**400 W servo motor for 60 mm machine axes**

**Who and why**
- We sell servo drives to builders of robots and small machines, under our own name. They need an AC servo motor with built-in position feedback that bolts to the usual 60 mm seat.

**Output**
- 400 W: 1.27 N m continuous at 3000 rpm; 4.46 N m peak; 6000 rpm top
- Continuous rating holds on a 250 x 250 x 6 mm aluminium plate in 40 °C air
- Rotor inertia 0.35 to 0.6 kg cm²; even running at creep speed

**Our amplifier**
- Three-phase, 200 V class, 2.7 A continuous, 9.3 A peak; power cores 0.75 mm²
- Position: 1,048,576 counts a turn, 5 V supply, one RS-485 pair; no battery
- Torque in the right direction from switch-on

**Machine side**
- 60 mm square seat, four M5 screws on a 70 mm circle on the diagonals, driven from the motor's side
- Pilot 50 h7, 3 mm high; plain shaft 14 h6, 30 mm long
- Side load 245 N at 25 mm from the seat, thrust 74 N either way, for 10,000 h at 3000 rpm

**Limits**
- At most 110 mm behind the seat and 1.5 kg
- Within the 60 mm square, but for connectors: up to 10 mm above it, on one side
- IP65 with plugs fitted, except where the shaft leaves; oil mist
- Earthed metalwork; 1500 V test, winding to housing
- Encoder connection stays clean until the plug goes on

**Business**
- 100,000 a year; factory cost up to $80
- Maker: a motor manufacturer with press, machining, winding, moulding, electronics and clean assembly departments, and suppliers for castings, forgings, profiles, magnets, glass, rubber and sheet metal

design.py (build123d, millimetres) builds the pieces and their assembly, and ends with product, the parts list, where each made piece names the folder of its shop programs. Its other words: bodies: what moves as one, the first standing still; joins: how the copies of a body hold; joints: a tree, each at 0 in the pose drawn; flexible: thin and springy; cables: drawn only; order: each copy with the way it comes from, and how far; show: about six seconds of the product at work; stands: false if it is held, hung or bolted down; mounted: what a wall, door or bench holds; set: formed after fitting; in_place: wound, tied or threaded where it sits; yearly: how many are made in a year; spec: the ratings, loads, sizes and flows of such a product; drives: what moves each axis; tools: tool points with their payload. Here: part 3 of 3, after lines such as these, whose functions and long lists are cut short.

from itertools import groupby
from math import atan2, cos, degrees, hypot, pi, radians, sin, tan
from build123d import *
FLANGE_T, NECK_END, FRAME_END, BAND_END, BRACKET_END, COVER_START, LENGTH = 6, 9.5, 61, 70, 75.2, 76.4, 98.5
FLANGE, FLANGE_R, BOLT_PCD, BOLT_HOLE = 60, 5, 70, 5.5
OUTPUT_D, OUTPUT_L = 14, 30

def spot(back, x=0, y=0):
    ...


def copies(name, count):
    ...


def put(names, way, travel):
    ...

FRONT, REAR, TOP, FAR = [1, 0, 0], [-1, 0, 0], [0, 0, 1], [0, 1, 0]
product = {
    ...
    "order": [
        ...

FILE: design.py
        # Set on the running shaft: a vacuum ring turns the index mark to the hub's pin and moves the disc under a microscope until its track runs
        # true within 0.002 (0.6 minutes of arc); ultraviolet light then cures the glue
        put("Code disc-1", REAR, 20),
        put("@encoder board", REAR, 12),  # it plugs onto the LED's pins, and comes off again without soldering
        # The mask is lined up before these are tightened. Direct current from U to V and W then locks the rotor on a pole, and the angle that is
        # read there goes into the encoder's memory as its commutation offset
        put(copies("Board screw", 3), REAR, 25),
        put("Harness plug-1", TOP, 8),  # one arm plugs it in from above, while the other holds the cover 30 behind its seat
        put("@cover", REAR, 25),
        put(copies("Cover screw", 4), REAR, 30),  # 0.15 N m
        put("Nameplate-1", FAR, 5),
        put("Connector cap-1", TOP, 12),
    ],
    "show": [
        {"move": {"shaft": 90}, "seconds": 0.8}, {"move": {"shaft": 180}, "seconds": 0.8}, {"move": {"shaft": -180}, "seconds": 1.4},
        {"move": {"shaft": 1440}, "seconds": 3, "steady": True}],
    "stands": False,
    "mounted": ["Front bracket-1"],
    "spec": {
        "grams": 1300, "size": [LENGTH + OUTPUT_L, FLANGE, None], "watts": 400,
        "volts": 200,  # three phases from an amplifier, not from the mains
        "ip": 65,  # with both plugs in, and not at the shaft's opening
        "mates": [["Front bracket-1", f"PCD {BOLT_PCD}"]],
        "loads": [{"on": "Shaft-1", "newtons": 245, "way": [0, 0, -1], "at": spot(5 - OUTPUT_L)},
                  *[{"on": "Shaft-1", "newtons": 74, "way": way, "at": spot(-OUTPUT_L)} for way in (REAR, FRONT)],
                  {"joint": "shaft", "newton_metres": 4.46}],
    },
}
